**Background**
Schools and university labs teach mobile robotics with small cars that need a flat floor. They ask for a six-wheel rover chassis, in the style of a planetary rover, that carries their own electronics over rough ground. A small maker of plastic teaching kits will sell it from its catalogue, about 1,000 a year, without boards or batteries.

**Goals**
- Carry 0.4 kg of boards and cells, and weigh at most 0.8 kg without them.
- Run at 0.5 m/s or more on a level floor, climb a 20° ramp loaded, and turn on the spot.
- Keep at least five wheels in contact when any one wheel stands on a 25 mm block.
- Climb a 20 mm step square on.
- Survive a 20 N knock, upward or fore and aft, at any wheel.
- Hold a distance sensor at least 150 mm above the floor, fixed at first and later turned by a servo.
- Let a user change a wheel by hand, and a technician change a drive with a screwdriver, spanner and soldering iron.
- Keep gears, wheels and motors on sale as single spares for five years.
- Cost at most 30 euros in parts and labour, tooling apart.

**Constraints**
- Storage tray: 340 x 220 x 210 mm.
- Power: 6 V and 2 A for each side of the rover.
- Drives and wheels interchange with the schools' TT-pattern gear motors: body 18.8 mm thick and 22.4 mm wide, output shaft 5.4 mm with flats 3.7 mm apart, two M3 holes 17.5 mm apart and 20.4 mm from the shaft.
- Driver board: M3 holes on a 37 mm square. Sensor: two 17 mm openings 26 mm apart, screws 53 mm apart. Micro servo: 23 x 12.5 mm opening, screws 28 mm apart.
- Dry rooms, 10 to 35 °C.
- The maker's laser cuts no metal, and its plastic sheet arrives up to a tenth over nominal thickness.

## Design

**What the floor asks of each wheel**

At the limits of the brief the loaded rover weighs 1.2 kg, or 11.8 N. A 20° ramp then takes 11.8 × sin 20° = 4.0 N. A 20 mm step calls for a wheel radius well above 20 mm. I take 65 mm wheels, which meet the step's edge 12.5 mm below the axle. The ramp then asks 4.0 × 0.0325 / 6 = 0.022 N m of each wheel.

Steered wheels would need servos and linkages. Six driven wheels that skid round turn on the spot without them, which suits the cost aim.

**Which wheel may leave the ground**

A rigid six-wheeler on a block generally stands on three wheels. A full rocker-bogie keeps all six down, but needs two more pivots and a differential across the deck. The brief allows one wheel to lift, so I fix the front legs to the deck and let only the rear pair on each side swing, as a passive bogie.

The frame now rests on two front wheels and two pivots. A line from a front wheel to the opposite bogie crosses the centreline 27 mm ahead of the deck's middle. With the centre of mass behind that point, a single front wheel lifts and five stay down.

The bogie legs are 80 mm long at 45°, which puts their axles 113 mm apart. The front axle is 116 mm ahead of the middle one, and the rover is 295 mm long. A 25 mm block tilts a bogie by asin(25/113) = 13°. At 45° an axle would pass under the pivot and the bogie would tip over, so stops end the swing at 28°.

**Twin plates with the gearbox between them**

A wheel's middle is 28.3 mm outside its gearbox's middle, so a 20 N knock twists the leg with 570 N mm. A single sheet would take that across its thickness and let the wheel lean. Two plates, 21.8 mm between their mid-planes, take it as a 26 N push and pull. The 18.8 mm gearbox is their spacer.

The plates are 3 mm cast acrylic, laser-cut. Polycarbonate is tougher but chars under the laser. Aluminium would have to be cut elsewhere, and would lie under bare circuit boards. Acrylic cracks from sharp inside corners, so the crotches of the legs have a 0.5 mm radius. The corners where the legs widen and two openings in the deck are still sharp in the model, and need one too. One outline serves all four arm plates and another all four bogie plates, which saves cost.

**A pivot that cannot be clamped tight**

A bare screw through four plates either wobbles or locks. I put a moulded acetal spacer on it, with 5.8 mm journals. The arm holes are 6 mm and the bogie holes 5.9 mm. The shorter journal is 7 mm long; two plates of 3.3 mm and a 0.2 mm shim take 6.8 mm, so even the thickest sheet stays free when the nut is seated.

Two 3.3 mm pegs, 10 mm above the pivot, sit in the bogie plates and run in arcs in the arm plates. A 20 N knock at full swing gives about 1.5 N m, or 150 N at the pegs. By estimate the outer peg takes 86 N: 86 × 1.75 / 3.5 = 43 MPa in bending, against acetal's 65. The inner peg takes the other 64 N some 5 mm from the spacer's body, so it relies on the bogie plate round it for support: alone it would reach 64 × 5.25 / 3.5 = 96 MPa. This has to be worked out and tested, or the peg made thicker or of steel.

**Six drives on 2 A a side**

Finished TT gear motors would need no tooling, but their windings vary. At 1.3 A stall, three would draw 3.9 A. To hold the current and the spares for five years, I build the drive from our own mouldings and a size 130 motor of 10 ohm. It stalls at 6 / 10 = 0.6 A, so a side draws 1.8 A with all three stalled.

The motor turns 9,500 rpm unloaded. A ratio of 120 would give 0.27 m/s, which is too slow. I take 47.7 in four meshes: 9:26, 9:36, 18:27 and 12:33. The gears zigzag between the output shaft and one steel pin 11.25 mm away, which fits the 22.4 mm body.

At 90% a mesh, stall gives 0.088 N m at the wheel. The output gear's teeth then carry 88 / 8.25 = 10.7 N, or about 10.7 / (2.3 × 0.5 × 0.35) = 27 MPa. I rate the wheel at 0.034 N m, where the motor takes 0.274 A and its winding heats with 0.274² × 10 = 0.75 W.

A jammed motor heats with 0.6² × 10 = 3.6 W and could burn fingers or start a fire. Turns on the spot take nearly as much current, so a fuse could not tell them apart, and a user may leave it out. Each motor therefore has a thermal switch glued to its can, in line with one lead. By estimate the can warms by 30 °C a watt. At the rated load the idle current of 0.07 A adds 0.07 × (6 - 2.74) = 0.23 W of friction to the winding's 0.75 W. In a room at 35 °C that makes 35 + 0.98 × 30 = 64 °C, against 35 + 3.6 × 30 = 143 °C in a jam. The ramp's 0.022 N m takes 0.2 A and heats with 0.69 W, which makes 56 °C. The switch opens at 65 °C, which suits the ramp with six wheels pulling but leaves the rated load hardly any margin in so warm a room; the opening point has to be worked out anew.

Acetal and nylon gears alternate. They run in plain greased bores, since rolling bearings would cost more. The walls of the ABS housing halves have 1° of draft, and the output shaft 0.6°. A clear PET strap snaps over two hooks and holds the motor.

**Wheels that come off by hand**

The ABS rim's socket has 0.1 mm of play and four small crush ribs with 0.08 mm of interference. The natural rubber tyre is stretched over the rim.

The bogies' motor screws point at the wheels. A 28 mm screw stands 3.2 mm out of a plate that is 3.4 mm from the rim; a 30 mm one would reach into the rim, about 0.6 mm from its barrel.

**Deck, mast and wiring**

The deck is 196 x 128 mm, just wide enough to cover the arm plates. Eight stamped steel brackets join it to them. Tabs cut in the acrylic would save the brackets, but would put the joint's load into notches.

The mast and its foot are 3 mm acetal sheet, which the laser cuts too if the fumes are drawn off. Acrylic would cost less, but pupils will lift the rover by the mast, and an acrylic one may break at 20 to 30 N and cut them; acetal bends where acrylic splinters. The mast holds the sensor at 170 mm and stands in a separate foot, so that both can move onto a servo horn.

The mast's bolt sits in a narrow strip of acrylic between the servo opening and the deck's edge, which could crack if it held the foot alone. The foot is therefore 48 mm wide, and two more screws hold it at the holes beside that opening.

Two leads from each motor, one of them by way of its thermal switch, run through a clip and up between the plates. Those of a bogie hang in a slack loop above its pivot. Each side ends in a keyed six-way plug that snaps into the deck. Motors, thermal switches, gear pins, leads, plugs, clips, shims, washers, screws and nuts are bought.

**Building and repairing it**

1. Glue and solder a thermal switch to each motor. Fill, grease and close the gearboxes, then snap on the straps.
2. Screw the brackets to the arm plates, then stack each side on its pivot spacer from the inner arm plate outward, with the three drives between the plates.
3. Screw both sides to the deck, and snap in the plugs.
4. Screw down the mast's foot, bolt on the mast, and press on the wheels.

To change a bogie drive, pull that bogie's wheels and take off its outer plate. A front drive also needs its own wheel and the outer arm plate off. The leads are soldered.

**Verdict on the brief**

- Size: met, 295 x 192 x 183 mm in a tray of 340 x 220 x 210 mm.
- Mass: about 0.74 kg, an estimate to be weighed.
- Payload: met; 4 N at the deck's end, 70 mm from the screws, puts under 2 MPa into it.
- Speed: met, 0.68 m/s unloaded; at 0.5 m/s the six wheels still pull about 4 N.
- Ramp: to be tested. It takes 0.022 of 0.034 N m with all six wheels pulling, but 0.033 plus rolling losses if both middle wheels go light.
- Turning: to be tested. A tyre with a quarter of the weight slips at 2.95 × 0.8 × 0.0325 = 0.077 N m, below stall but above the rating, so long turns heat the motors: 0.53 A and 2.9 W lead to 35 + 2.9 × 30 = 122 °C, and the switches open first. The longest turn has to be worked out.
- Five wheels in contact: met while the payload keeps the centre of mass behind the 27 mm point.
- 20 mm step: to be tested.
- Knock: to be tested. The output shaft reaches 20 × 17.8 / 10.7 = 33 MPa where its flats begin, without the notch at their sharp step, which needs a radius. The outer stop peg reaches 43 MPa, and the inner one up to 96 MPa if the bogie plate doesn't support it.
- Sensor height: met, 170 mm.
- Wheel change by hand: to be tested; pulling one off may take up to 75 N.
- Drive change: met with the three tools, once the wheels are off.
- Current: met, 1.8 A a side at stall and 1.87 A at 10 °C, as long as the motors are ordered with at least 9.4 ohm at 20 °C and the user's program stops the motors before it reverses them.
- Board, sensor and servo fits: met on nominal sizes.
- TT fit: open; behind the gearbox the thermal switch stands 10 + 3.4 - 11.2 = 2.2 mm out of the TT body's width, so our drive may not enter a close-fitting mount on another car. The switch needs another place, or the schools must allow the width, which they haven't yet.
- Spares: each piece is separate, except that a spare motor must be sold with its thermal switch glued on and its pinion pressed on; the supply of motors and switches must be secured.
- Cost: not costed; parts and labour have to be priced against the 30 euros. Shared plate outlines, plain bearings and the missing differential serve it; six thermal switches and the acetal sheet add to it.

Weak spots remain:
- Nine injection moulds and a tyre mould are much tooling for 1,000 rovers.
- A hard start can lift a middle wheel: with 2.0 N on each wheel, a bogie pull of 2.0 × 113 / 89 = 2.5 N is enough.
- Hitting a wall at full speed may put about 2 N m on a stop, which leaves the pegs little margin and calls for stronger ones.
- A 20 N sideways knock at the tread would bring the shaft to about 60 MPa.
- The mast is no handle. Pupils will lift the rover by it all the same, and could drop it if the mast bends over or the deck cracks under the foot; lifting the loaded rover by the mast has to be tested.
- The motors have no fuses of their own and rely on their thermal switches. Whether a switch opens in time in a jam but stays shut in turns on the spot, and at the rated load in a warm room, has to be tested before the rover goes on sale. A school's own TT gear motor has no such switch, and needs one before it goes into the rover. It also needs a current limit, as its 1.3 A would bring a side to 2.5 A at stall.

design.py (build123d, millimetres) builds the pieces and their assembly, and ends with product, the parts list, where each made piece names the folder of its shop programs. Its other words: bodies: what moves as one, the first standing still; joins: how the copies of a body hold; joints: a tree, each at 0 in the pose drawn; stops: copies that meet at the end of a range; couples: gears, screws, belts and cables; rolls: how it runs on the floor; cables: drawn only; order: each copy with the way it comes from, and how far; show: about six seconds of the product at work; along: threaded on before the wire is fixed; carries: the load of its use; yearly: how many are made in a year; spec: the ratings, loads, sizes and flows of such a product; drives: what moves each axis; tools: tool points with their payload. Part 1 of 2:

FILE: design.py
"""Six-wheel rover chassis: an acrylic deck on two twin-plate arms, two passive bogies and six TT gear motors.

The mast looks toward -y, and +x is the rover's left.
"""
import math
from collections import namedtuple

from build123d import *


SHEET = 3  # cast acrylic; acetal for the mast and its foot
SHEET_MAX = 3.3  # the thickest sheet of a lot
M3 = 3
M3_CLEAR, M3_FREE, M3_LOOSE = 3.2, 3.4, 3.6  # ISO 273 fine, medium and coarse
DRAFT, FIT_DRAFT = 1, 0.6  # walls; shafts and bores
PLAY = 0.2  # running fits between moulded pieces, on the diameter
PIN_PLAY = 0.15  # a moulded gear on a steel pin, on the diameter
CUT_PLAY = 0.3  # slots in sheet and film
CLOSE = 0.05  # steel pins and shafts in their seats, on the diameter
END_PLAY = 0.1
ON_FLOOR = (Align.CENTER, Align.CENTER, Align.MIN)
HANGING = (Align.CENTER, Align.CENTER, Align.MAX)

# Skeleton
WHEEL_D = 65
AXLE_Z = WHEEL_D / 2
LEG_SLOPE = 45
BOGIE_LEG = 80  # pivot to axle
BOGIE_SPAN = BOGIE_LEG * math.cos(math.radians(LEG_SLOPE))
BOGIE_RISE = BOGIE_LEG * math.sin(math.radians(LEG_SLOPE))
FRONT_Y = -112
PIVOT_Y = 61
PIVOT_Z = AXLE_Z + BOGIE_RISE
BOGIE_SWING = 28  # each way: the middle motor stays clear of the arm, and no axle passes under the pivot

# Deck
DECK_L, DECK_W, DECK_R = 196, 128, 3
DECK_TOP = 129
DECK_UNDER = DECK_TOP - SHEET
STATIONS = (-28, 28)  # y of the brackets
DECK_HOLE = M3_FREE
CORNER_PITCH = (116, 182)
DRIVER_PITCH, DRIVER_Y = 37, -32  # L298N driver board
REAR_HOLES = ((-10, 52), (10, 52), (-34, 60), (34, 60), (0, 91))
SERVO_SLOT = (23, 12.5)  # SG90 micro servo
BAY_X, BAY_Y = 40, -77  # corner servo slot and switch hole
PAN_Y, PAN_R = -82, 0.5  # servo slot under the mast's foot
SERVO_PITCH, SERVO_HOLE = 28, 2.2  # M2 screws through the SG90's flange
HOLDER_PITCH = 37  # a servo holder's screws, and until then the foot's
SWITCH_D = 12.5
LEAD_SLOT, LEAD_SLOT_Y = (10, 3.5), -66
CABLE_SLOT, CABLE_SLOT_X = (18, 8), 45.5

# Arm and bogie plates; along a leg, sizes count from the axle
LEG_W, ANKLE_W = 34, 25
TOE, TOE_R = 12, 5
ANKLE_END = 26.5
ARM_TOP, ARM_R = 125, 10
APEX_R = 12
CROTCH_R = 0.5  # acrylic cracks from a sharp inside corner
SHAFT_HOLE = 7.5
BOSS_SLOT = (8, 4.5)
HOOK_SLOT = (6.5, 4, 1.2)  # length, width, corner
LEAD_HOLE, LEAD_HOLE_AT, LEAD_HOLE_PITCH = 4.2, 46.5, 11.5
PIVOT_HOLE = 6
STOP_AT, STOP_HOLE = 10, 3.5  # above the pivot, in the bogie plates; the spacer's pegs sit in it
STOP_SLOT_W = STOP_HOLE + CUT_PLAY  # an arc in the arm plates
BRACKET_SCREW_Z = (119, 108)

# Mast
HEAD_W, HEAD_H, HEAD_Z = 63, 25, 170
EYE_D, EYE_PITCH = 17, 26  # HC-SR04 ultrasonic sensor
WINDOW = (13, 20)
SENSOR_PITCH, SENSOR_HOLE = 53, 3.8
STEM_W = 20
TAB_W, TAB_L, TAB_PITCH = 5, 2.7, 13  # they end inside the foot, so that mast and foot can move onto a servo's horn
T_SLOT_H, NUT_POCKET, NUT_POCKET_Z = 11, (5.8, 2.7), 3.4  # ISO 4032 M3 nut
MAST_Y = -93.5
FOOT_W, FOOT_L = 48, 20
FOOT_Y = (FOOT_L - DECK_L) / 2
HORN_Y, HORN_D, HORN_PITCH = 4, 7.5, 19  # servo horn holes, from the foot's middle

# Angle bracket between a plate and the deck
BRACKET_T, BRACKET_R, BRACKET_W = 1.5, 1, 10
BRACKET_REACH, CLINCH_AT = 11, 6
CLINCH_SHANK, CLINCH_BODY = (4.2, 0.9), (6.3, 1.5)  # M3 self-clinching nut
BRACKET_DROPS = tuple(DECK_UNDER - z for z in BRACKET_SCREW_Z)

# TT gearbox: x runs from the output shaft to the motor, z along the shaft, the seam is at z = 0
BOX_T, BOX_W, BOX_R = 18.8, 22.4, 4.5
BOX_END = 26
BOX_WALL, BOX_EDGE = 1.3, 0.4
BOX_FLOOR = BOX_T / 2 - BOX_WALL
NECK_END, NECK_D, NECK_T = 37, 22.2, 17.4
LUG, LUG_T, LUG_R, LUG_HOLE = 5, 3, 1, 2
FIX_AT, FIX_PITCH = 20.4, 17.5
FIX_HOLES = [(FIX_AT, side * FIX_PITCH / 2) for side in (1, -1)]
BOSS_D, BOSS_H = 4, 2
HOOK_AT, HOOK_L, HOOK_W, HOOK_H, HOOK_LAND, HOOK_UNDERCUT = 32, 3, 3.6, 1, 1, 0.2
GEAR_ROOM_W, GEAR_ROOM_END, GEAR_ROOM_R = 19.8, 19.2, (9.5, 8.5)
PINION_ROOM_W, PINION_ROOM_END = 6.4, 21
ROTOR_WAY = 3
CASE_SCREWS = [(22.8, side * 4.8) for side in (1, -1)]
CASE_SCREW_D, CASE_SCREW_L, CASE_PILOT, CASE_CLEAR, CASE_SINK = 2.2, 13, 1.75, 2.5, (4.4, 2)
PEGS, PEG_D, PEG_H = [(-8.4, side * 8.4) for side in (1, -1)], 1.6, 2
PIN_D, PIN_L, PIN_BOSS_D = 2, 20, 4.4  # ISO 2338
SLEEVE_D, SLEEVE_NOTCH = 7.6, 3  # carries the idler, and is notched for the crown's rim
SLEEVE_PILOT = 0.8  # its end stands in the idler, and centres it until the shaft is in

# Gear train
MODULE, PRESSURE_ANGLE, BACKLASH = 0.5, 20, 0.1
ROOT_R = 0.12
Gear = namedtuple("Gear", "teeth shift addendum dedendum")  # in modules; long spur teeth stay in mesh when the bores' play is taken up
PINION, CROWN = Gear(9, 0.3, 0.9, 1.25), 26
CROWN_PINION, IDLER = Gear(9, 0.4, 0.9, 1.5), Gear(36, -0.4, 1.3, 1.1)
IDLER_PINION, THIRD = Gear(18, 0, 1.1, 1.3), Gear(27, 0, 1.1, 1.3)
THIRD_PINION, OUTPUT = Gear(12, 0.3, 1, 1.3), Gear(33, -0.3, 1.1, 1.2)
PIN_AT = MODULE * (THIRD_PINION.teeth + OUTPUT.teeth) / 2
RATIO = CROWN / PINION.teeth * IDLER.teeth / CROWN_PINION.teeth * THIRD.teeth / IDLER_PINION.teeth * OUTPUT.teeth / THIRD_PINION.teeth
PINION_L = 4
PINION_BORE = 1.95  # pressed over the motor shaft's knurl, until the shaft's end meets the flat anvil
GEAR_GAP = 0.15  # end play between gears
CROWN_RING = (6.3, 7.3)
CROWN_Z = (-4.5, -3, -1.8, 1.8, 3.4)  # underside, tooth roots, foot and top of its pinion, top of its collar
CROWN_HUB_D, CROWN_COLLAR_D = 6, 3.3
IDLER_Z = (-1.3, 1.3, 5.5)  # underside, top of the wheel, top of its pinion
THIRD_Z = (CROWN_Z[-1] + GEAR_GAP, 5.1, BOX_FLOOR - GEAR_GAP)
OUTPUT_Z = (IDLER_Z[2] + GEAR_GAP, BOX_FLOOR - GEAR_GAP)
SHAFT_D, SHAFT_FLATS, SHAFT_L, SHAFT_END = 5.5, 3.8, 37, 8  # TT output shaft, at the roots of its draft
SHAFT_CORE, SHAFT_CORE_L = 2, 17.5
LEAD_IN = 0.3

# Size 130 motor: the shaft points along +z from the front face
MOTOR_D, MOTOR_T, MOTOR_L = 20, 15, 25
CAN_L, CAN_WALL = 20, 0.5
BUSH_D, BUSH_H = 6, 1.6
TAIL_D, TAIL_H = 10, 2  # the rear bush's boss
ROTOR_D, ROTOR_OUT = 2, 9.5  # the straight knurl under the pinion, 2.15 across, is drawn plain
KEY_W, KEY_L, CRIMP = 3.6, 1.5, (1.2, 2)
ARMATURE_D, ARMATURE_L, ARMATURE_Z = 12.6, 10, -10
MAGNET_L, MAGNET_W, AIR_GAP = 13, 11, 0.4
COMMUTATOR_D, COMMUTATOR_L, COLLAR_L = 4, 5, 2
POLE_GAP, CAP_FLOOR = 1.5, 2
TERMINAL, TERMINAL_AT = (1.6, 0.4, 3), (7.4, 3.5)
CUTOUT_T, CUTOUT_W, CUTOUT_L, CUTOUT_BED = 3.4, 7, 15, 0.4  # thermal switch on the can's round side, and its bed of glue
CUTOUT_Z = BOX_END - NECK_END - CUT_PLAY  # close behind the gearbox
CUTOUT_TABS, CUTOUT_REACH = (TERMINAL_AT[1] - TERMINAL[1], 1.1), 5  # the first lies on the motor's terminal, the second takes the lead
STRAP_T, STRAP_W, STRAP_R = 0.5, 10, 1
STRAP_PULL = 0.3  # the strap is so much short: its back springs over the motor's tail and keeps the legs taut
STRAP_START, STRAP_END = 27, BOX_END + MOTOR_L + TAIL_H + STRAP_T - STRAP_PULL  # from the output shaft
STRAP_CATCH = HOOK_AT - HOOK_L / 2 - HOOK_UNDERCUT * STRAP_T / HOOK_H  # where a window's edge bears on its hook
STRAP_WINDOW = (HOOK_W + 2 * CUT_PLAY, HOOK_L + 2 * CUT_PLAY)
WINDOW_AT = STRAP_END - STRAP_CATCH - STRAP_WINDOW[1] / 2  # from the strap's back

# Wheel: z runs outward from the inboard face
WHEEL_W = 25
WHEEL_GAP = 3.4  # plate to rim
RIM_Z = BOX_T / 2 + SHEET + WHEEL_GAP  # from the gearbox's seam
SPOKE_ANGLE = -5
RIM_D, BEAD_W = 51, 2.5
BAND_D = 53.2  # keeps the tyre's beads apart
BARREL_BORE = 48.6
LIP_STEPS = ((24.3, 25), (24.1, 24.2), (23, 24.2), (22.8, 21.5), (21, 21.5))  # radius, z
SPOKES, SPOKE_BACK, SPOKE_FACE, SPOKE_SKIN = 5, 20, 23.8, 1.8
SPOKE_TIP, SPOKE_TIP_W, SPOKE_ROOT, SPOKE_ROOT_R, SPOKE_EDGE = 22, 5.8, 10.8, 1.2, 0.5
DIMPLE_AT, DIMPLE_D, DIMPLE_DEPTH = 15, 2, 0.5
BOWL_D, BOWL_FLOOR_D, BOWL_FLOOR, BOWL_R = 18, 15.8, 19, 0.8
CAP_D, CAP_H, CAP_DIMPLE = 9.2, 2, (1.4, 0.3)
STUDS, STUD_AT, STUD_D = 4, 6.3, 1.6
HUB_D, HUB_OUT, HUB_CORE = 8.6, 2.6, 3.4
HUB_PLAY, CRUSH = 0.1, 0.08  # play in the hub's socket, and interference across its ribs: a hand presses the wheel on and pulls it off
CRUSH_W, CRUSH_LEAD = 0.8, 1  # the ribs' width, and their set-back from the mouth
RIB_T, RIB_FOOT, BOWL_WALL = 1.2, 10, 1.2
CROWN_FLAT, SHOULDER_R, SIDEWALL_R = 11.5, 13, 0.6
TYRE_WALL, TREAD_H = 1.8, 0.9
BEAD_D = 49.5  # unstretched
BLOCKS, BLOCK_L, BLOCK_SLANT = 25, 5.6, 2.4
INNER_ROW, OUTER_ROW = (1, 5.7), (7.2, 11.6)  # from the tyre's middle
CENTRE_RIB = (0.8, 0.4)

# Across the rover: x of each plate's inboard face
WASHER_D, WASHER_T = 7, 0.5
SHIM_T = 0.2  # a shim and two of the thickest plates stay free on each journal of the pivot
ARM_INSIDE = 39
ARM_X = (ARM_INSIDE, ARM_INSIDE + SHEET + BOX_T)
PIVOT_PLAY = 0.25  # beside a plate at the pivot
BOGIE_SHIFT = SHEET_MAX + SHIM_T + PIVOT_PLAY
BOGIE_X = tuple(x + BOGIE_SHIFT for x in ARM_X)

# Pivot: the spacer turns with the bogie, its journals run in the arm plates, and the nut seats on its end
SPACER_D, SPACER_L = 8, BOX_T - BOGIE_SHIFT - PIVOT_PLAY
SPACER_X = BOGIE_X[0] + SHEET + SPACER_L / 2
JOURNAL_D, JOURNAL_ENDS = PIVOT_HOLE - PLAY, (ARM_X[0] - PIVOT_PLAY, BOGIE_X[1] + SHEET + PIVOT_PLAY)
STOP_PEG_D, STOP_PEG_ENDS = STOP_HOLE - PLAY, (ARM_X[0] + PIVOT_PLAY, BOGIE_X[1] + SHEET - 1)
STOP_POST_D, STOP_WEB, STOP_WEB_R = 3.8, 2, 0.6
SHIM_D, SHIM_X = 12, tuple(x + SHEET for x in ARM_X)
WASHER_X = (JOURNAL_ENDS[0] - WASHER_T, JOURNAL_ENDS[1])

# Leads
LEAD_D = 1.3  # 24 AWG
LANE_X, LANE_PITCH, RUN_Z = 49.5, 1.6, 100
PASS_AT, LOOP_Y, LOOP_Z = (7, 8), 46, 113  # a bogie's leads beside the stop peg, and the top of their slack loop
PLUG, PLUG_FLANGE, PLUG_COLLAR = (6.6, 9.4, 14), (20, 10, 0.8), 1  # a panel connector in the deck's cable slot, mated from above
PLUG_WAYS, PLUG_PITCH, PLUG_CAVITY = (2, 3), 2.54, 1.6
PLUG_MOUTH, PLUG_KEY = (5.2, 7.8, 7), (1.6, 0.8)
LATCH_W, LATCH_T, LATCH_BARB = 3, 0.9, 0.4
PLUG_PANEL = SHEET_MAX  # the thickest deck that the plug takes
LATCH_DROP = PLUG_PANEL + CUT_PLAY  # flange to barb: a barb rises while its latch is bent in
CLIP_PAD, CLIP_HOOK, CLIP_WAY, CLIP_WAY_Z = (8, 8, 1), (3, 5.2, 4.2), (3.2, 1.6), 2.6
CLIP_AT = {"front": (80, -12), "middle": (67, 0), "rear": (67, 0)}  # along and across the leg

# Standard fasteners
DECK_SCREW_L, BRACKET_SCREW_L, MOTOR_SCREW_L, PIVOT_SCREW_L, MAST_BOLT_L = 8, 10, 30, 35, 12
BOGIE_SCREW_L = 28  # these point at the wheel, and end short of its rim
HEX_FLATS, NUT_H, BOLT_HEAD_H, LOCK_NUT = 5.5, 2.4, 2, (5.2, 4)

SIDES = {"left": 1, "right": -1}
LEGS = {  # axle's y, the way up the leg, the inner plate's x
    "front": (FRONT_Y, LEG_SLOPE, ARM_X[0]),
    "middle": (PIVOT_Y - BOGIE_SPAN, LEG_SLOPE, BOGIE_X[0]),
    "rear": (PIVOT_Y + BOGIE_SPAN, 180 - LEG_SLOPE, BOGIE_X[0]),
}


def polar(radius, angle):
    return radius * math.cos(math.radians(angle)), radius * math.sin(math.radians(angle))


def taper(height, angle=DRAFT):
    """What a drafted wall loses over that height."""
    return height * math.tan(math.radians(angle))


def corners_at(sketch, points):
    return [sketch.vertices().sort_by_distance((*point, 0))[0] for point in points]


def rings_at(part, z):
    return [edge for edge in part.edges().filter_by(GeomType.CIRCLE) if edge.is_closed and math.isclose(edge.arc_center.Z, z, abs_tol=0.01)]


def mouth(part, *centre):
    """The edge of the bore that opens at that point."""
    return min((edge for edge in part.edges().filter_by(GeomType.CIRCLE) if (edge.arc_center - Vector(centre)).length < 0.01), key=lambda edge: edge.radius)


# Sheet plates
def leg_place(leg):
    """A leg's axle and direction in its plate, whose origin is the pivot."""
    y, angle, _ = LEGS[leg]
    return Location((y - PIVOT_Y, -BOGIE_RISE), angle)


def leg_edge(leg, side):
    """The corners of one edge of a leg, from the toe up."""
    step = (LEG_W - ANKLE_W) / 2
    points = [(-TOE, ANKLE_W / 2), (ANKLE_END, ANKLE_W / 2), (ANKLE_END + step, LEG_W / 2)]
    return [tuple((leg_place(leg) * Pos(u, side * v)).position)[:2] for u, v in points]


def motor_openings():
    """What a leg needs for a TT gear motor: shaft, boss, strap hook, screws and leads."""
    with BuildSketch() as openings:
        Circle(SHAFT_HOLE / 2)
        with Locations((PIN_AT, 0)):
            SlotOverall(*BOSS_SLOT)
        with Locations((HOOK_AT, 0)):
            RectangleRounded(*HOOK_SLOT, rotation=90)
        with Locations(*FIX_HOLES):
            Circle(M3_FREE / 2)
        with Locations((LEAD_HOLE_AT, 0)), GridLocations(0, LEAD_HOLE_PITCH, 1, 2):
            Circle(LEAD_HOLE / 2)
    return openings.sketch


def make_arm_plate():
    upper, lower = leg_edge("front", 1), leg_edge("front", -1)
    top, bottom = ARM_TOP - PIVOT_Z, ARM_TOP - LEG_W - PIVOT_Z
    tip_upper, tip_lower = polar(LEG_W / 2, 90 - LEG_SLOPE), polar(LEG_W / 2, 270 - LEG_SLOPE)

    def rise(point, level, way):
        return point[0] + way * (level - point[1]) / math.tan(math.radians(LEG_SLOPE)), level

    shoulders = [rise(upper[-1], top, 1), rise(tip_upper, top, -1)]
    crotches = [rise(tip_lower, bottom, -1), rise(lower[-1], bottom, 1)]
    stop_angle = BOGIE_SWING - math.degrees((STOP_SLOT_W - STOP_PEG_D) / 2 / STOP_AT)
    with BuildPart() as plate:
        with BuildSketch() as outline:
            with BuildLine():
                Polyline(tip_lower, *crotches, *lower[::-1], *upper, *shoulders, tip_upper)
                ThreePointArc(tip_upper, polar(LEG_W / 2, -LEG_SLOPE), tip_lower)
            make_face()
            fillet(corners_at(outline, shoulders), ARM_R)
            fillet(corners_at(outline, crotches), CROTCH_R)
            fillet(corners_at(outline, [upper[0], lower[0]]), TOE_R)
            with Locations(leg_place("front")):
                add(motor_openings(), mode=Mode.SUBTRACT)
            Circle(PIVOT_HOLE / 2, mode=Mode.SUBTRACT)
            with BuildLine(mode=Mode.PRIVATE):
                swing = CenterArc((0, 0), STOP_AT, 90 - stop_angle, 2 * stop_angle)
            SlotArc(swing, STOP_SLOT_W, mode=Mode.SUBTRACT)
            with Locations(*[(y - PIVOT_Y, z - PIVOT_Z) for y in STATIONS for z in BRACKET_SCREW_Z]):
                Circle(M3_FREE / 2, mode=Mode.SUBTRACT)
        extrude(amount=SHEET, dir=(0, 0, 1))
    return plate.part


def make_bogie_plate():
    peak = LEG_W / 2 / math.cos(math.radians(LEG_SLOPE))
    edges = [leg_edge("middle", 1), leg_edge("middle", -1), leg_edge("rear", 1), leg_edge("rear", -1)]
    with BuildPart() as plate:
        with BuildSketch() as outline:
            Polygon((0, peak), *edges[0][::-1], *edges[1], (0, -peak), *edges[2][::-1], *edges[3], align=None)
            fillet(corners_at(outline, [(0, peak)]), APEX_R)
            fillet(corners_at(outline, [(0, -peak)]), CROTCH_R)
            fillet(corners_at(outline, [edge[0] for edge in edges]), TOE_R)
            with Locations(leg_place("middle"), leg_place("rear")):
                add(motor_openings(), mode=Mode.SUBTRACT)
            Circle((JOURNAL_D + END_PLAY) / 2, mode=Mode.SUBTRACT)
            with Locations((0, STOP_AT)):
                Circle(STOP_HOLE / 2, mode=Mode.SUBTRACT)
        extrude(amount=SHEET)
    return plate.part


DECK_SCREWS = [(side * (x - CLINCH_AT), y) for side in SIDES.values() for x in ARM_X for y in STATIONS]


def make_deck():
    with BuildPart() as deck:
        with BuildSketch():
            RectangleRounded(DECK_W, DECK_L, DECK_R)
            with Locations(*DECK_SCREWS):
                Circle(M3_LOOSE / 2, mode=Mode.SUBTRACT)
            with Locations((0, MAST_Y)):
                Circle(M3_FREE / 2, mode=Mode.SUBTRACT)
            with GridLocations(*CORNER_PITCH, 2, 2):
                Circle(DECK_HOLE / 2, mode=Mode.SUBTRACT)
            with Locations((0, DRIVER_Y)), GridLocations(DRIVER_PITCH, DRIVER_PITCH, 2, 2):
                Circle(DECK_HOLE / 2, mode=Mode.SUBTRACT)
            with Locations(*REAR_HOLES):
                Circle(DECK_HOLE / 2, mode=Mode.SUBTRACT)
            with Locations((BAY_X, BAY_Y)):
                Rectangle(*SERVO_SLOT, rotation=90, mode=Mode.SUBTRACT)
            with Locations((0, PAN_Y)):
                RectangleRounded(*SERVO_SLOT, PAN_R, mode=Mode.SUBTRACT)
                for pitch, hole in ((SERVO_PITCH, SERVO_HOLE), (HOLDER_PITCH, DECK_HOLE)):
                    with GridLocations(pitch, 0, 2, 1):
                        Circle(hole / 2, mode=Mode.SUBTRACT)
            with Locations((-BAY_X, BAY_Y)):
                Circle(SWITCH_D / 2, mode=Mode.SUBTRACT)
            with Locations((0, LEAD_SLOT_Y)):
                Rectangle(*LEAD_SLOT, mode=Mode.SUBTRACT)
            with GridLocations(2 * CABLE_SLOT_X, 0, 2, 1):
                SlotOverall(*CABLE_SLOT, rotation=90, mode=Mode.SUBTRACT)
        extrude(amount=SHEET)
    return deck.part


def make_mast():
    """The origin is on top of the foot."""
    eye_level = HEAD_Z - DECK_TOP - SHEET
    upward = (Align.CENTER, Align.MIN)
    with BuildPart() as mast:
        with BuildSketch():
            Rectangle(STEM_W, eye_level, align=upward)
            with GridLocations(TAB_PITCH, 0, 2, 1):
                Rectangle(TAB_W, TAB_L, align=(Align.CENTER, Align.MAX))
            with Locations((0, eye_level)):
                SlotOverall(HEAD_W, HEAD_H)
                Rectangle(*WINDOW, mode=Mode.SUBTRACT)
                with GridLocations(EYE_PITCH, 0, 2, 1):
                    Circle(EYE_D / 2, mode=Mode.SUBTRACT)
                with GridLocations(SENSOR_PITCH, 0, 2, 1):
                    Circle(SENSOR_HOLE / 2, mode=Mode.SUBTRACT)
            Rectangle(M3_FREE, T_SLOT_H, align=upward, mode=Mode.SUBTRACT)
            with Locations((0, NUT_POCKET_Z)):
                Rectangle(*NUT_POCKET, align=upward, mode=Mode.SUBTRACT)
        extrude(amount=SHEET)
    return mast.part


def make_mast_foot():
    with BuildPart() as foot:
        with BuildSketch():
            Rectangle(FOOT_W, FOOT_L)
            with Locations((0, MAST_Y - FOOT_Y)):
                Circle(M3_FREE / 2, mode=Mode.SUBTRACT)
                with GridLocations(TAB_PITCH, 0, 2, 1):
                    Rectangle(TAB_W + CUT_PLAY, SHEET + CUT_PLAY, mode=Mode.SUBTRACT)
            with Locations((0, PAN_Y - FOOT_Y)), GridLocations(HOLDER_PITCH, 0, 2, 1):
                Circle(DECK_HOLE / 2, mode=Mode.SUBTRACT)
            with Locations((0, HORN_Y)):
                Circle(HORN_D / 2, mode=Mode.SUBTRACT)
                with GridLocations(HORN_PITCH, 0, 2, 1):
                    Circle(DECK_HOLE / 2, mode=Mode.SUBTRACT)
        extrude(amount=SHEET)
    return foot.part


# Fittings
def make_bracket():
    """The long leg lies on z = 0 and runs along +y; the short leg stands on y = 0."""
    length = BRACKET_DROPS[-1] + BRACKET_W / 2
    with BuildPart() as bracket:
        with BuildSketch(Plane.YZ) as section:
            Polygon((0, 0), (length, 0), (length, BRACKET_T), (BRACKET_T, BRACKET_T), (BRACKET_T, BRACKET_REACH), (0, BRACKET_REACH), align=None)
            fillet(corners_at(section, [(0, 0)]), BRACKET_R + BRACKET_T)
            fillet(corners_at(section, [(BRACKET_T, BRACKET_T)]), BRACKET_R)
        extrude(amount=BRACKET_W / 2, both=True)
        with BuildSketch():
            SlotOverall(2 * length, BRACKET_W, rotation=90)
            with Locations(*[(0, drop) for drop in BRACKET_DROPS]):
                Circle(M3_FREE / 2, mode=Mode.SUBTRACT)
        extrude(amount=BRACKET_REACH, mode=Mode.INTERSECT)
        with BuildSketch(Plane.XZ), Locations((0, CLINCH_AT)):
            Circle(CLINCH_SHANK[0] / 2)
        extrude(amount=-BRACKET_T, mode=Mode.SUBTRACT)
    return bracket.part


def make_pivot_spacer():
    """The origin is the middle of its body. Its pegs, on +x, sit in both bogie plates and run in the arcs of both arm plates, whose ends stop the swing."""
    with BuildPart() as spacer:
        with BuildSketch() as section:
            Circle(SPACER_D / 2)
            Rectangle(STOP_AT, STOP_WEB, align=(Align.MIN, Align.CENTER))
            with Locations((STOP_AT, 0)):
                Circle(STOP_POST_D / 2)
            fillet(section.vertices(), STOP_WEB_R)
        extrude(amount=SPACER_L / 2)
        draft(spacer.faces().group_by(Axis.Z)[1], Plane.XY, FIT_DRAFT)
        mirror(about=Plane.XY)
        for at, diameter, (inner, outer) in ((0, JOURNAL_D, JOURNAL_ENDS), (STOP_AT, STOP_PEG_D, STOP_PEG_ENDS)):
            with Locations((at, 0, inner - SPACER_X)):
                Cylinder(diameter / 2, outer - inner, align=ON_FLOOR)
            chamfer([mouth(spacer, at, 0, end - SPACER_X) for end in (inner, outer)], LEAD_IN)
        for end in JOURNAL_ENDS:
            add(drafted_pin(M3_CLEAR, end - SPACER_X, -FIT_DRAFT), mode=Mode.SUBTRACT)
    return spacer.part


# Gears
def half_tooth(gear, radius):
    """Half the angle that an involute tooth covers at that radius, in degrees."""
    teeth, shift = gear.teeth, gear.shift
    alpha = math.radians(PRESSURE_ANGLE)
    thickness = MODULE * (math.pi / 2 + 2 * shift * math.tan(alpha)) - BACKLASH / 2
    beta = math.acos(min(MODULE * teeth / 2 * math.cos(alpha) / radius, 1))
    return math.degrees(thickness / (MODULE * teeth) + math.tan(alpha) - alpha - math.tan(beta) + beta)


def gear_outline(gear):
    """A spur gear with one tooth on +x."""
    teeth, shift, addendum, dedendum = gear
    pitch = MODULE * teeth / 2
    root, tip = pitch - MODULE * (dedendum - shift), pitch + MODULE * (addendum + shift)
    start = max(pitch * math.cos(math.radians(PRESSURE_ANGLE)), root)
    radii = (start, (2 * start + tip) / 3, tip)
    flanks = [[polar(r, side * half_tooth(gear, r)) for r in radii] for side in (-1, 1)]
    with BuildSketch() as tooth:
        with BuildLine():
            for flank in flanks:
                ThreePointArc(*flank)
            Line(flanks[0][-1], flanks[1][-1])
            Polyline(flanks[0][0], *(polar(0.9 * root, side * half_tooth(gear, start)) for side in (-1, 1)), flanks[1][0])
        make_face()
    with BuildSketch() as outline:
        Circle(root)
        with PolarLocations(0, teeth):
            add(tooth.sketch)
        fillet(outline.vertices().sort_by_distance((0, 0, 0))[:2 * teeth], ROOT_R)
    return outline.sketch


def toothed(gear, z0, z1):
    with BuildPart() as wheel:
        with BuildSketch(Plane.XY.offset(z0)):
            add(gear_outline(gear))
        extrude(amount=z1 - z0, dir=(0, 0, 1))
    return wheel.part


def crown_tooth():
    """A face-gear tooth on +x: at each radius it is the rack that rolls on the motor's pinion there."""
    tip = -MODULE * (PINION.teeth / 2 + PINION.shift - PINION.addendum)
    base = MODULE * PINION.teeth / 2 * math.cos(math.radians(PRESSURE_ANGLE))
    with BuildPart() as tooth:
        for radius in CROWN_RING:
            rolling = radius * PINION.teeth / CROWN
            half = rolling * math.radians(180 / PINION.teeth - half_tooth(PINION, rolling)) - BACKLASH / 2
            slope = math.tan(math.acos(base / rolling))
            at_root, at_tip = (half - (z + rolling) * slope for z in (CROWN_Z[1], tip))
            with BuildSketch(Plane.YZ.offset(radius)):
                Polygon((-at_root, CROWN_Z[1]), (at_root, CROWN_Z[1]), (at_tip, tip), (-at_tip, tip), align=None)
        loft(ruled=True)
    return tooth.part


def make_pinion():
    with BuildPart() as pinion:
        add(toothed(PINION, 0, PINION_L))
        Hole(PINION_BORE / 2)
        chamfer(mouth(pinion, 0, 0, 0), LEAD_IN)
    return pinion.part


def make_crown_gear():
    under, roots, foot, shoulder, top = CROWN_Z
    with BuildPart() as gear:
        with Locations((0, 0, under)):
            Cylinder(CROWN_RING[1] + END_PLAY, roots - under, align=ON_FLOOR)
            Cylinder(CROWN_HUB_D / 2, foot - under, align=ON_FLOOR)
        with PolarLocations(0, CROWN):
            add(crown_tooth())
        add(toothed(CROWN_PINION, foot, shoulder))
        with Locations((0, 0, shoulder)):
            Cylinder(CROWN_COLLAR_D / 2, top - shoulder, align=ON_FLOOR)
        Hole((PIN_D + PIN_PLAY) / 2)
        chamfer(mouth(gear, 0, 0, under), LEAD_IN)
    return gear.part


def make_idler_gear():
    """It runs loose on the output shaft, and its bore has that shaft's draft."""
    with BuildPart() as gear:
        add(toothed(IDLER, *IDLER_Z[:2]))
        add(toothed(IDLER_PINION, *IDLER_Z[1:]))
        add(shaft_half(-OUTPUT_Z[0], less=-PLAY), rotation=(180, 0, 0), mode=Mode.SUBTRACT)
        with Locations((0, 0, IDLER_Z[0])):
            Cylinder((SLEEVE_D + PLAY) / 2, SLEEVE_PILOT, align=ON_FLOOR, mode=Mode.SUBTRACT)
        chamfer([mouth(gear, 0, 0, z) for z in (IDLER_Z[0], IDLER_Z[2])], LEAD_IN)
    return gear.part


def make_third_gear():
    with BuildPart() as gear:
        add(toothed(THIRD, *THIRD_Z[:2]))
        add(toothed(THIRD_PINION, *THIRD_Z[1:]))
        Hole((PIN_D + PIN_PLAY) / 2)
        chamfer(mouth(gear, 0, 0, THIRD_Z[0]), LEAD_IN)
    return gear.part


def flatted(diameter, flats):
    """A circle with two flats that face +y and -y."""
    with BuildSketch() as section:
        Circle(diameter / 2)
        Rectangle(diameter, flats, mode=Mode.INTERSECT)
    return section.sketch


def drafted_pin(diameter, height, angle=DRAFT):
    """Stands on z = 0, where it has that diameter, and narrows upward; a negative height hangs it below."""
    with BuildPart() as pin:
        with BuildSketch():
            Circle(diameter / 2)
        extrude(amount=height, taper=angle)
    return pin.part


def shaft_half(root, less=0):
    """The output shaft from z = root at the gear up to its end, with the two flats; less makes it thinner."""
    shoulder, at_root = SHAFT_L / 2 - SHAFT_END, (SHAFT_FLATS - less) / 2
    with BuildPart() as shaft:
        with Locations((0, 0, root)):
            add(drafted_pin(SHAFT_D - less, SHAFT_L / 2 - root, FIT_DRAFT))
        with BuildSketch(Plane.YZ):
            Polygon((at_root, shoulder), (SHAFT_D, shoulder), (SHAFT_D, SHAFT_L / 2), (at_root - taper(SHAFT_END, FIT_DRAFT), SHAFT_L / 2), align=None)
            mirror(about=Plane.YZ)
        extrude(amount=SHAFT_D, both=True, mode=Mode.SUBTRACT)
    return shaft.part


def make_output_gear():
    with BuildPart() as gear:
        add(toothed(OUTPUT, *OUTPUT_Z))
        add(shaft_half(OUTPUT_Z[1]))
        add(shaft_half(-OUTPUT_Z[0]), rotation=(180, 0, 0))
        with Locations(Plane.XY.offset(SHAFT_L / 2), Plane.YX.offset(SHAFT_L / 2)):
            add(drafted_pin(SHAFT_CORE, -SHAFT_CORE_L), mode=Mode.SUBTRACT)
        ends = gear.faces().sort_by(Axis.Z)
        chamfer(ends[0].outer_wire().edges() + ends[-1].outer_wire().edges(), LEAD_IN)
    return gear.part


# Gearbox
def motor_cradle():
    """The room for the motor in a shell half, open toward +x."""
    with BuildPart() as cradle:
        with BuildSketch(Plane.YZ.offset(BOX_END)):
            add(flatted(MOTOR_D + END_PLAY, MOTOR_T + END_PLAY))
        extrude(amount=2 * MOTOR_L)
        with BuildSketch(), Locations((BOX_END, 0)):
            Rectangle(MOTOR_L + 2, 2 * BOX_W, align=(Align.MIN, Align.CENTER))
        extrude(amount=BOX_FLOOR, taper=FIT_DRAFT, mode=Mode.INTERSECT)
    return cradle.part


def pin_socket():
    with BuildPart() as socket, Locations((PIN_AT, 0)):
        Cylinder((PIN_D + CLOSE) / 2, PIN_L / 2 + END_PLAY, align=ON_FLOOR)
    return socket.part


def shell_half():
    """What base and cover share; each lies on its seam."""
    nose, flat = -BOX_W / 2, NECK_T / 2
    along = (Align.MIN, Align.CENTER)
    with BuildPart() as shell:
        with BuildSketch(Plane.YZ.offset(BOX_END - BOX_WALL)):
            add(flatted(NECK_D, NECK_T))
        extrude(amount=NECK_END)
        with BuildSketch():
            Rectangle(NECK_END, 2 * BOX_W, align=along)
        extrude(amount=BOX_T / 2, taper=DRAFT, mode=Mode.INTERSECT)
        with BuildSketch() as block:
            with Locations((nose, 0)):
                Rectangle(BOX_END - nose, BOX_W, align=along)
            fillet(block.vertices().group_by(Axis.X)[0], BOX_R)
        extrude(amount=BOX_T / 2, taper=DRAFT)
        fillet(shell.faces().sort_by(Axis.Z)[-1].edges(), BOX_EDGE)
        with Locations((PIN_AT, 0, BOX_T / 2)):
            add(drafted_pin(BOSS_D, BOSS_H))
        with BuildSketch() as lug:
            with Locations((nose - LUG, 0)):
                Rectangle(LUG + BOX_WALL, LUG, align=along)
            fillet(lug.vertices().group_by(Axis.X)[0], LUG_R)
        extrude(amount=LUG_T / 2, taper=DRAFT)
        # undercut hook for the strap, with a ramp toward the motor; its tip stands in the plate's slot
        catch = HOOK_AT - HOOK_L / 2
        with BuildSketch(Plane.XZ):
            Polygon((catch, flat), (catch + HOOK_L, flat), (catch + HOOK_LAND, flat + HOOK_H), (catch - HOOK_UNDERCUT, flat + HOOK_H), align=None)
        extrude(amount=HOOK_W / 2, both=True)
        # room for the gears and the pinion
        with BuildSketch() as room:
            with Locations((-GEAR_ROOM_W / 2, 0)):
                Rectangle(GEAR_ROOM_END + GEAR_ROOM_W / 2, GEAR_ROOM_W, align=along)
            fillet(room.vertices().group_by(Axis.X)[0], GEAR_ROOM_R[0])
            fillet(room.vertices().group_by(Axis.X)[-1], GEAR_ROOM_R[1])
        extrude(amount=BOX_FLOOR, taper=DRAFT, mode=Mode.SUBTRACT)
        fillet(shell.edges().filter_by_position(Axis.Z, BOX_FLOOR - 0.01, BOX_FLOOR + 0.01), BOX_EDGE)
        for end, width in ((PINION_ROOM_END, PINION_ROOM_W), (BOX_END - BOX_WALL + PLAY, ROTOR_WAY)):
            with BuildSketch():
                RectangleRounded(end, width, BOX_WALL / 2, align=along)
            extrude(amount=BOX_FLOOR, taper=DRAFT, mode=Mode.SUBTRACT)
        # cradle for the motor and its bush
        add(motor_cradle(), mode=Mode.SUBTRACT)
        with Locations(Plane.YZ.offset(BOX_END - BUSH_H - END_PLAY)):
            Cylinder((BUSH_D + END_PLAY) / 2, CAN_L, align=ON_FLOOR, mode=Mode.SUBTRACT)
        with Locations((nose - LUG / 2, 0)):
            Hole(LUG_HOLE / 2)
        with Locations(*FIX_HOLES):
            add(drafted_pin(M3_CLEAR + PLAY, BOX_T / 2, FIT_DRAFT), mode=Mode.SUBTRACT)
    return shell.part


def make_gearbox_base():
    sleeve_end, crown_seat = -IDLER_Z[0] - SLEEVE_PILOT + END_PLAY, -CROWN_Z[0] + END_PLAY
    with BuildPart() as base:
        add(shell_half())
        with Locations((0, 0, BOX_FLOOR)):
            add(drafted_pin(SLEEVE_D, sleeve_end - BOX_FLOOR))
        with Locations((PIN_AT, 0, BOX_FLOOR)):
            add(drafted_pin(PIN_BOSS_D, crown_seat - BOX_FLOOR))
        add(shaft_half(-OUTPUT_Z[0], less=-PLAY), mode=Mode.SUBTRACT)
        add(pin_socket(), mode=Mode.SUBTRACT)
        with Locations(*CASE_SCREWS):
            add(drafted_pin(CASE_PILOT, BOX_FLOOR, FIT_DRAFT), mode=Mode.SUBTRACT)
        with Locations(*PEGS):
            Cylinder((PEG_D + END_PLAY) / 2, PEG_H + 1, align=ON_FLOOR, mode=Mode.SUBTRACT)
        chamfer([mouth(base, 0, 0, sleeve_end), mouth(base, PIN_AT, 0, crown_seat), *(mouth(base, *at, 0) for at in PEGS)], LEAD_IN)
        with BuildSketch():
            Rectangle(SLEEVE_D, SLEEVE_NOTCH, align=(Align.MIN, Align.CENTER))
        extrude(amount=crown_seat + 2 * PLAY, taper=DRAFT, mode=Mode.SUBTRACT)
    return base.part


def make_gearbox_cover():
    with BuildPart() as cover:
        add(shell_half())
        with Locations(*PEGS):
            add(drafted_pin(PEG_D, -PEG_H))
        Hole((SHAFT_D + PLAY) / 2)
        add(pin_socket(), mode=Mode.SUBTRACT)
        with Locations(*CASE_SCREWS):
            add(drafted_pin(CASE_CLEAR, BOX_T / 2, FIT_DRAFT), mode=Mode.SUBTRACT)
            with Locations((0, 0, BOX_T / 2)):
                Hole(CASE_SINK[0] / 2, CASE_SINK[1])
        chamfer([*(mouth(cover, x, 0, BOX_FLOOR) for x in (0, PIN_AT)), *(mouth(cover, *at, -PEG_H) for at in PEGS)], LEAD_IN)
    return cover.part


def make_motor_strap():
    """A U whose back lies on z = 0, behind the motor; its legs reach forward, and its own pull draws their windows under the hooks."""
    with BuildPart() as strap:
        with BuildSketch(Plane.YZ) as section:
            Rectangle(NECK_T + 2 * STRAP_T, STRAP_END - STRAP_START, align=(Align.CENTER, Align.MIN))
            with Locations((0, STRAP_T)):
                Rectangle(NECK_T, STRAP_END, align=(Align.CENTER, Align.MIN), mode=Mode.SUBTRACT)
            fillet(section.vertices().group_by(Axis.Y)[0], STRAP_R + STRAP_T)
            fillet(corners_at(section, [(side * NECK_T / 2, STRAP_T) for side in (1, -1)]), STRAP_R)
        extrude(amount=STRAP_W / 2, both=True)
        with BuildSketch(Plane.XZ), Locations((0, WINDOW_AT)):
            Rectangle(*STRAP_WINDOW)
        extrude(amount=NECK_T, both=True, mode=Mode.SUBTRACT)
    return strap.part


# Motor, bought
def make_motor_can():
    with BuildPart() as can:
        extrude(flatted(MOTOR_D, MOTOR_T), amount=-CAN_L)
        fillet(can.edges().group_by(Axis.Z)[-1], 2 * CAN_WALL)
        with BuildSketch(Plane.XY.offset(-2 * CAN_WALL)):
            add(flatted(MOTOR_D - 2 * CAN_WALL, MOTOR_T - 2 * CAN_WALL))
        extrude(amount=-CAN_L, mode=Mode.SUBTRACT)
        with BuildSketch(Plane.XY.offset(ARMATURE_Z)):  # two ferrite magnets
            add(flatted(MOTOR_D - CAN_WALL, MAGNET_W))
            Circle(ARMATURE_D / 2 + AIR_GAP, mode=Mode.SUBTRACT)
        extrude(amount=MAGNET_L / 2, both=True)
        Cylinder(BUSH_D / 2, BUSH_H, align=ON_FLOOR)
        with Locations((0, 0, -CAN_L)):
            Box(2 * MOTOR_D, KEY_W, KEY_L, align=ON_FLOOR, mode=Mode.SUBTRACT)
        Hole((ROTOR_D + CLOSE) / 2)
    return can.part


def make_motor_cap():
    with BuildPart() as cap:
        with BuildSketch(Plane.XY.offset(-CAN_L)):
            add(flatted(MOTOR_D, MOTOR_T))
        extrude(amount=CAN_L - MOTOR_L)
        fillet(cap.edges().group_by(Axis.Z)[0], CAN_WALL)
        with BuildSketch(Plane.XY.offset(-CAN_L)):
            add(flatted(MOTOR_D, KEY_W))
        extrude(amount=KEY_L)
        with Locations((0, 0, CAP_FLOOR - MOTOR_L)):  # room for the brushes
            Cylinder(ARMATURE_D / 2, MOTOR_L, align=ON_FLOOR, mode=Mode.SUBTRACT)
        with Locations((0, 0, -MOTOR_L)):
            Cylinder(TAIL_D / 2, TAIL_H, align=HANGING)
            with GridLocations(MOTOR_D, 0, 2, 1):
                Box(*CRIMP, MOTOR_L - CAN_L + KEY_L / 2, align=ON_FLOOR, mode=Mode.SUBTRACT)
        Hole((ROTOR_D + CLOSE) / 2)
    return cap.part


def make_motor_terminal():
    with BuildPart() as terminal:
        Box(*TERMINAL, align=HANGING)
    return terminal.part


def make_thermal_switch():
    """The origin is the motor's. Its bed of heat-conducting glue is drawn with it."""
    end, tip = CUTOUT_Z - CUTOUT_L, -MOTOR_L - TERMINAL[2]
    with BuildPart() as switch:
        with Locations((MOTOR_D / 2 + CUTOUT_T, 0, CUTOUT_Z)):
            Box(CUTOUT_T + CUTOUT_BED, CUTOUT_W, CUTOUT_L, align=(Align.MAX, Align.CENTER, Align.MAX))
        Cylinder(MOTOR_D / 2, 4 * MOTOR_L, mode=Mode.SUBTRACT)
        with Locations(*[(TERMINAL_AT[0] - TERMINAL[0] / 2, y, tip) for y in CUTOUT_TABS]):
            Box(CUTOUT_REACH, TERMINAL[1], end - tip, align=(Align.MIN, Align.CENTER, Align.MIN))
    return switch.part


def make_motor_rotor():
    with BuildPart() as rotor:
        with Locations((0, 0, ROTOR_OUT)):
            Cylinder(ROTOR_D / 2, ROTOR_OUT + MOTOR_L + TAIL_H / 2, align=HANGING)
        chamfer(rotor.edges().group_by(Axis.Z)[-1], LEAD_IN)
        with BuildSketch(Plane.XY.offset(ARMATURE_Z)):  # three wound poles
            Circle(ARMATURE_D / 2)
            with PolarLocations(ARMATURE_D / 2, 3):
                Rectangle(ARMATURE_D / 2, POLE_GAP, mode=Mode.SUBTRACT)
        extrude(amount=ARMATURE_L / 2, both=True)
        with Locations((0, 0, CAP_FLOOR + END_PLAY - MOTOR_L)):
            Cylinder(COMMUTATOR_D / 2, COMMUTATOR_L, align=ON_FLOOR)
        with Locations((0, 0, -2 * CAN_WALL - END_PLAY)):  # thrust collar
            Cylinder(COMMUTATOR_D / 2, COLLAR_L, align=HANGING)
    return rotor.part


# Wheel
def spoke_star():
    with BuildSketch() as star:
        points = []
        for k in range(SPOKES):
            angle = 360 * k / SPOKES
            tips = [Vector(SPOKE_TIP, side * SPOKE_TIP_W / 2).rotate(Axis.Z, angle) for side in (-1, 1)]
            points += [*((tip.X, tip.Y) for tip in tips), polar(SPOKE_ROOT, angle + 180 / SPOKES)]
        Polygon(*points, align=None)
    return star.sketch


def hub_socket():
    """The TT output shaft's end, less a crush rib on each flat and each round."""
    with BuildPart() as socket:
        add(shaft_half(OUTPUT_Z[1], less=-HUB_PLAY))
        with Locations((0, 0, RIM_Z - HUB_OUT + CRUSH_LEAD)), PolarLocations(0, 2, angular_range=180):
            Box(2 * SHAFT_D, CRUSH_W, SHAFT_END, align=ON_FLOOR, mode=Mode.SUBTRACT)
        add(shaft_half(OUTPUT_Z[1], less=CRUSH))
    return socket.part

def make_rim():
    seat, band, bore = RIM_D / 2, BAND_D / 2, BARREL_BORE / 2
    skin_back, bowl_back, socket_floor = SPOKE_FACE - SPOKE_SKIN, BOWL_FLOOR - SPOKE_SKIN, SHAFT_L / 2 - RIM_Z
    with BuildPart() as rim:
        # spokes, hollow behind
        with BuildSketch(Plane.XY.offset(SPOKE_BACK)):
            add(spoke_star())
        extrude(amount=SPOKE_FACE - SPOKE_BACK)
        draft(rim.faces().group_by(Axis.Z)[1], Plane.XY.offset(SPOKE_BACK), 3 * DRAFT)
        fillet(rim.edges().group_by(Axis.Z)[1].sort_by_distance((0, 0, SPOKE_BACK))[:SPOKES], SPOKE_ROOT_R)
        fillet(rim.faces().sort_by(Axis.Z)[-1].edges(), SPOKE_EDGE)
        with BuildSketch(Plane.XY.offset(SPOKE_BACK)):
            offset(spoke_star(), -SPOKE_SKIN, kind=Kind.INTERSECTION)
            Circle(SPOKE_TIP - 2 * SPOKE_SKIN, mode=Mode.INTERSECT)
        extrude(amount=skin_back - SPOKE_BACK, mode=Mode.SUBTRACT)
        with Locations((0, 0, SPOKE_FACE)), PolarLocations(DIMPLE_AT, SPOKES):
            Cone(DIMPLE_D / 2 - DIMPLE_DEPTH, DIMPLE_D / 2, DIMPLE_DEPTH, align=HANGING, mode=Mode.SUBTRACT)
        # barrel with its stepped lip, and the hub
        with BuildSketch(Plane.XZ):
            Polygon((bore, LEAD_IN), (bore + LEAD_IN, 0), (seat, 0), (seat, BEAD_W), (band - taper(SPOKE_BACK), BEAD_W), (band, SPOKE_BACK),
                    (band - taper(BEAD_W), WHEEL_W - BEAD_W), (seat, WHEEL_W - BEAD_W), (seat, WHEEL_W), *LIP_STEPS,
                    (LIP_STEPS[-1][0] - END_PLAY, SPOKE_BACK), (bore - taper(SPOKE_BACK), SPOKE_BACK), align=None)
            Polygon((0, -HUB_OUT), (HUB_D / 2, -HUB_OUT), (HUB_D / 2 + taper(bowl_back), bowl_back),
                    (BOWL_FLOOR_D / 2 + BOWL_WALL, bowl_back), (BOWL_D / 2 + BOWL_WALL, skin_back), (0, skin_back), align=None)
        revolve(axis=Axis.Z)
        # a rib behind each spoke
        with BuildPart(mode=Mode.PRIVATE) as rib:
            for z, end, thick in ((RIB_FOOT, HUB_D / 2 + RIB_T, RIB_T - 2 * taper(skin_back - RIB_FOOT)), (skin_back, SPOKE_TIP, RIB_T)):
                with BuildSketch(Plane.XY.offset(z)):
                    Rectangle(end, thick, align=(Align.MIN, Align.CENTER))
            loft(ruled=True)
        with PolarLocations(0, SPOKES):
            add(rib.part)
        # centre bowl with its cap and four dummy studs
        with Locations((0, 0, BOWL_FLOOR)):
            Cone(BOWL_FLOOR_D / 2, BOWL_D / 2, SPOKE_FACE - BOWL_FLOOR, align=ON_FLOOR, mode=Mode.SUBTRACT)
            fillet(rings_at(rim, BOWL_FLOOR), BOWL_R)
            Cone(CAP_D / 2, CAP_D / 2 - 3 * taper(CAP_H), CAP_H, align=ON_FLOOR)
            with PolarLocations(STUD_AT, STUDS, 45):
                Cone(STUD_D / 2, STUD_D / 2 - 3 * taper(CAP_H), CAP_H, align=ON_FLOOR)
        fillet(rings_at(rim, BOWL_FLOOR + CAP_H), SPOKE_EDGE)
        with Locations((0, 0, BOWL_FLOOR + CAP_H)):
            Cone(CAP_DIMPLE[0] / 2 - CAP_DIMPLE[1], CAP_DIMPLE[0] / 2, CAP_DIMPLE[1], align=HANGING, mode=Mode.SUBTRACT)
        # socket for the TT output shaft, cored on up to the cap
        with Locations((0, 0, -RIM_Z)):
            add(hub_socket(), mode=Mode.SUBTRACT)
        chamfer(rim.faces().sort_by(Axis.Z)[0].inner_wires()[0].edges(), LEAD_IN)
        with Locations((0, 0, socket_floor)):
            add(drafted_pin(HUB_CORE, BOWL_FLOOR - socket_floor), mode=Mode.SUBTRACT)
    return rim.part


def crowned(crown, inner, half_width, sink=0):
    """A section of the tyre: straight at radius inner, flat on the crown and round on the shoulders, these two sunk by sink."""
    radius = SHOULDER_R - sink
    shoulder = crown - SHOULDER_R + math.sqrt(radius ** 2 - (half_width - CROWN_FLAT / 2) ** 2)
    with BuildSketch(Plane.XZ) as section:
        with BuildLine():
            Polyline((shoulder, half_width), (inner, half_width), (inner, -half_width), (shoulder, -half_width))
            Line((crown - sink, -CROWN_FLAT / 2), (crown - sink, CROWN_FLAT / 2))
            for side in (1, -1):
                TangentArc((crown - sink, side * CROWN_FLAT / 2), (shoulder, side * half_width), tangent=(0, side))
        make_face()
    return section.sketch


def make_tyre():
    """The origin is the tyre's middle."""
    half, bead, carcass = WHEEL_W / 2, BEAD_D / 2, WHEEL_D / 2 - TREAD_H
    with BuildPart() as blocks:
        with BuildSketch(Plane.YZ.offset(bead)):
            for side in (1, -1):
                for (start, end), slant, shift in ((INNER_ROW, BLOCK_SLANT, BLOCK_SLANT), (OUTER_ROW, 0, 0)):
                    points = [(shift - BLOCK_L / 2, side * start), (shift + BLOCK_L / 2, side * start),
                              (shift - slant + BLOCK_L / 2, side * end), (shift - slant - BLOCK_L / 2, side * end)]
                    Polygon(*points[::side], align=None)
        extrude(amount=WHEEL_D / 2)
        revolve(crowned(WHEEL_D / 2, BAND_D / 2, half), Axis.Z, mode=Mode.INTERSECT)
    with BuildPart() as tyre:
        revolve(crowned(WHEEL_D / 2, bead, half, TREAD_H), Axis.Z)
        fillet([wall.outer_wire().edge() for wall in tyre.faces().filter_by(Plane.XY)], SIDEWALL_R)
        chamfer([wall.inner_wires()[0].edge() for wall in tyre.faces().filter_by(Plane.XY)], (RIM_D - BEAD_D) / 2)
        Cylinder(carcass + CENTRE_RIB[1], CENTRE_RIB[0])
        with PolarLocations(0, BLOCKS):
            add(blocks.part)
        revolve(crowned(WHEEL_D / 2, 0, half - BEAD_W, TREAD_H + TYRE_WALL), Axis.Z, mode=Mode.SUBTRACT)
    return tyre.part


# Standard parts
def make_pan_screw(length, diameter=M3, head=5.6, height=2.4):
    """ISO 7045, or a tapping screw, with a cross recess."""
    with BuildPart() as screw:
        with BuildSketch(Plane.XZ):
            with BuildLine():
                Polyline((0, height), (0, -length), (diameter / 2 - LEAD_IN, -length), (diameter / 2, LEAD_IN - length), (diameter / 2, 0), (head / 2, 0), (head / 2, 0.45 * height))
                ThreePointArc((head / 2, 0.45 * height), (0.3 * head, 0.87 * height), (0, height))
            make_face()
        revolve(axis=Axis.Z)
        with BuildSketch(Plane.XY.offset(height)):
            Rectangle(diameter, diameter / 4)
            Rectangle(diameter / 4, diameter)
        extrude(amount=-0.6 * height, mode=Mode.SUBTRACT)
    return screw.part


def hexagon(height):
    with BuildPart() as body:
        Cylinder(HEX_FLATS / math.sqrt(3) + 0.01, height, align=ON_FLOOR)
        chamfer(body.edges().filter_by(GeomType.CIRCLE), 0.35)
        with BuildSketch():
            RegularPolygon(HEX_FLATS / 2, 6, major_radius=False)
        extrude(amount=height, mode=Mode.INTERSECT)
    return body.part


def make_nut():
    with BuildPart() as nut:
        add(hexagon(NUT_H))
        Hole(M3 / 2)
    return nut.part


def make_lock_nut():
    with BuildPart() as nut:
        add(hexagon(NUT_H))
        Cylinder(LOCK_NUT[0] / 2, LOCK_NUT[1], align=ON_FLOOR)
        fillet(nut.edges().group_by(Axis.Z)[-1], 0.6)
        Hole(M3 / 2)
    return nut.part


def make_clinch_nut():
    with BuildPart() as nut:
        Cylinder(CLINCH_BODY[0] / 2, CLINCH_BODY[1], align=ON_FLOOR)
        Cylinder(CLINCH_SHANK[0] / 2, CLINCH_SHANK[1], align=HANGING)
        Hole(M3 / 2)
    return nut.part


def make_mast_bolt():
    with BuildPart() as bolt:
        add(hexagon(BOLT_HEAD_H))
        Cylinder(M3 / 2, MAST_BOLT_L, align=HANGING)
    return bolt.part


def make_washer(diameter=WASHER_D, bore=M3_CLEAR, thickness=WASHER_T):
    with BuildPart() as washer:
        Cylinder(diameter / 2, thickness, align=ON_FLOOR)
        Hole(bore / 2)
    return washer.part


def make_gear_pin():
    with BuildPart() as pin:
        Cylinder(PIN_D / 2, PIN_L, align=ON_FLOOR)
        chamfer(pin.edges().filter_by(GeomType.CIRCLE), 0.2)
    return pin.part


def make_lead_plug():
    """The origin is on the deck. The flange bears the push of the driver's plug, and two latches under the deck its pull."""
    root, foot, slot_end = PLUG[1] / 2, -PLUG[2], CABLE_SLOT[0] / 2
    inside, tip = slot_end - CUT_PLAY, -SHEET + LATCH_T
    with BuildPart() as plug:
        Box(*PLUG, align=HANGING)
        with BuildSketch():
            SlotOverall(*PLUG_FLANGE[:2], rotation=90)
        extrude(amount=PLUG_FLANGE[2])
        with BuildSketch():
            SlotOverall(*(size - CUT_PLAY for size in CABLE_SLOT), rotation=90)
        extrude(amount=-PLUG_COLLAR)
        with BuildSketch(Plane.YZ):
            Polygon((root, foot), (root + LATCH_T, foot), (slot_end + LATCH_BARB, -LATCH_DROP), (inside, -LATCH_DROP), (inside, tip),
                    (inside - LATCH_T, tip), (inside - LATCH_T, -LATCH_DROP - LATCH_T), (root, foot + 2 * LATCH_T), align=None)
            mirror(about=Plane.YZ)
        extrude(amount=LATCH_W / 2, both=True)
        with BuildSketch(Plane.XY.offset(PLUG_FLANGE[2])):  # keyed mouth
            Rectangle(*PLUG_MOUTH[:2])
            with Locations((0, PLUG_MOUTH[1] / 2)):
                Rectangle(*PLUG_KEY, mode=Mode.SUBTRACT)
        extrude(amount=-PLUG_MOUTH[2], mode=Mode.SUBTRACT)
        with GridLocations(PLUG_PITCH, PLUG_PITCH, *PLUG_WAYS):
            Box(PLUG_CAVITY, PLUG_CAVITY, PLUG[2], align=HANGING, mode=Mode.SUBTRACT)
    return plug.part


def make_lead_clip():
    """Two leads run through it along x; they are pushed in from the side."""
    with BuildPart() as clip:
        Box(*CLIP_PAD, align=ON_FLOOR)
        Box(*CLIP_HOOK, align=ON_FLOOR)
        with BuildSketch(Plane.YZ), Locations((0, CLIP_WAY_Z)):
            SlotOverall(*CLIP_WAY)
            Rectangle(CLIP_HOOK[1], LEAD_D - PLAY, align=(Align.MIN, Align.CENTER))
        extrude(amount=CLIP_HOOK[0], both=True, mode=Mode.SUBTRACT)
    return clip.part


# Places
DRIVES = [(side, leg) for side in SIDES for leg in LEGS]
MOTOR_SEAT = Plane((BOX_END, 0, 0), x_dir=(0, 1, 0), z_dir=(-1, 0, 0)).location


def across(side, x, y, z, way=1, angle=0):
    """A place at x from the middle on that side; its z points outboard (way 1) or inboard (-1), its x at that angle above +y."""
    sign = SIDES[side]
    return Plane((sign * x, y, z), x_dir=(0, *polar(1, angle)), z_dir=(sign * way, 0, 0)).location


def plate_place(side, x):
    return across("left", x if side == "left" else -x - SHEET, PIVOT_Y, PIVOT_Z)


def box_place(side, leg):
    y, angle, x = LEGS[leg]
    return across(side, x + SHEET + BOX_T / 2, y, AXLE_Z, angle=angle)


def gear_places(side, leg):
    """Output gear, third gear, idler, crown and rotor, each turned so that its teeth mesh with the one before."""
    box = box_place(side, leg)
    output = SIDES[side] * (SPOKE_ANGLE - LEGS[leg][1])
    third = 180 + (180 - output * OUTPUT.teeth) / THIRD_PINION.teeth
    idler = (180 - (third - 180) * THIRD.teeth) / IDLER_PINION.teeth
    crown = 180 + (180 - idler * IDLER.teeth) / CROWN_PINION.teeth
    rotor = 90 + (180 - crown * CROWN) / PINION.teeth
    return {
        "output": box * Rot(Z=output),
        "third": box * Pos(PIN_AT, 0) * Rot(Z=third),
        "idler": box * Rot(Z=idler),
        "crown": box * Pos(PIN_AT, 0) * Rot(Z=crown),
        "rotor": box * MOTOR_SEAT * Rot(Z=rotor),
    }


def tyre_place(side, leg):
    """All chevrons point the same way, whichever the side."""
    middle = box_place(side, leg) * Pos(Z=RIM_Z + WHEEL_W / 2)
    return Plane(middle.position, x_dir=(0, 1, 0), z_dir=(-1, 0, 0)).location


def clip_place(side, leg):
    """On the inner plate, in the channel."""
    along, aside = CLIP_AT[leg]
    return box_place(side, leg) * Pos(along, SIDES[side] * aside, -BOX_T / 2)


def fixing_places(side, leg, nut):
    """Front legs have their nuts inboard, bogies outboard."""
    inboard = (leg == "front") == nut
    return [box_place(side, leg) * Pos(*hole) * Rot(X=180 * inboard) * Pos(Z=BOX_T / 2 + SHEET) for hole in FIX_HOLES]


if __name__ == "__main__":
    deck, arm_plate, bogie_plate, mast, mast_foot = make_deck(), make_arm_plate(), make_bogie_plate(), make_mast(), make_mast_foot()
    bracket, spacer, rim, tyre = make_bracket(), make_pivot_spacer(), make_rim(), make_tyre()
    base, cover, strap, gear_pin = make_gearbox_base(), make_gearbox_cover(), make_motor_strap(), make_gear_pin()
    pinion, crown, idler, third, output = make_pinion(), make_crown_gear(), make_idler_gear(), make_third_gear(), make_output_gear()
    can, cap, terminal, rotor = make_motor_can(), make_motor_cap(), make_motor_terminal(), make_motor_rotor()
    thermal_switch = make_thermal_switch()
    plug, clip = make_lead_plug(), make_lead_clip()
    deck_screw, bracket_screw, pivot_screw = (make_pan_screw(length) for length in (DECK_SCREW_L, BRACKET_SCREW_L, PIVOT_SCREW_L))
    motor_screw, bogie_screw = make_pan_screw(MOTOR_SCREW_L), make_pan_screw(BOGIE_SCREW_L)
    case_screw = make_pan_screw(CASE_SCREW_L, CASE_SCREW_D, head=4.2, height=1.8)
    nut, lock_nut, clinch_nut, mast_bolt = make_nut(), make_lock_nut(), make_clinch_nut(), make_mast_bolt()
    washer, shim = make_washer(), make_washer(SHIM_D, PIVOT_HOLE, SHIM_T)
    boxes = [box_place(*drive) for drive in DRIVES]
    trains = [gear_places(*drive) for drive in DRIVES]
    stations = [(side, x, y) for side in SIDES for x in ARM_X for y in STATIONS]
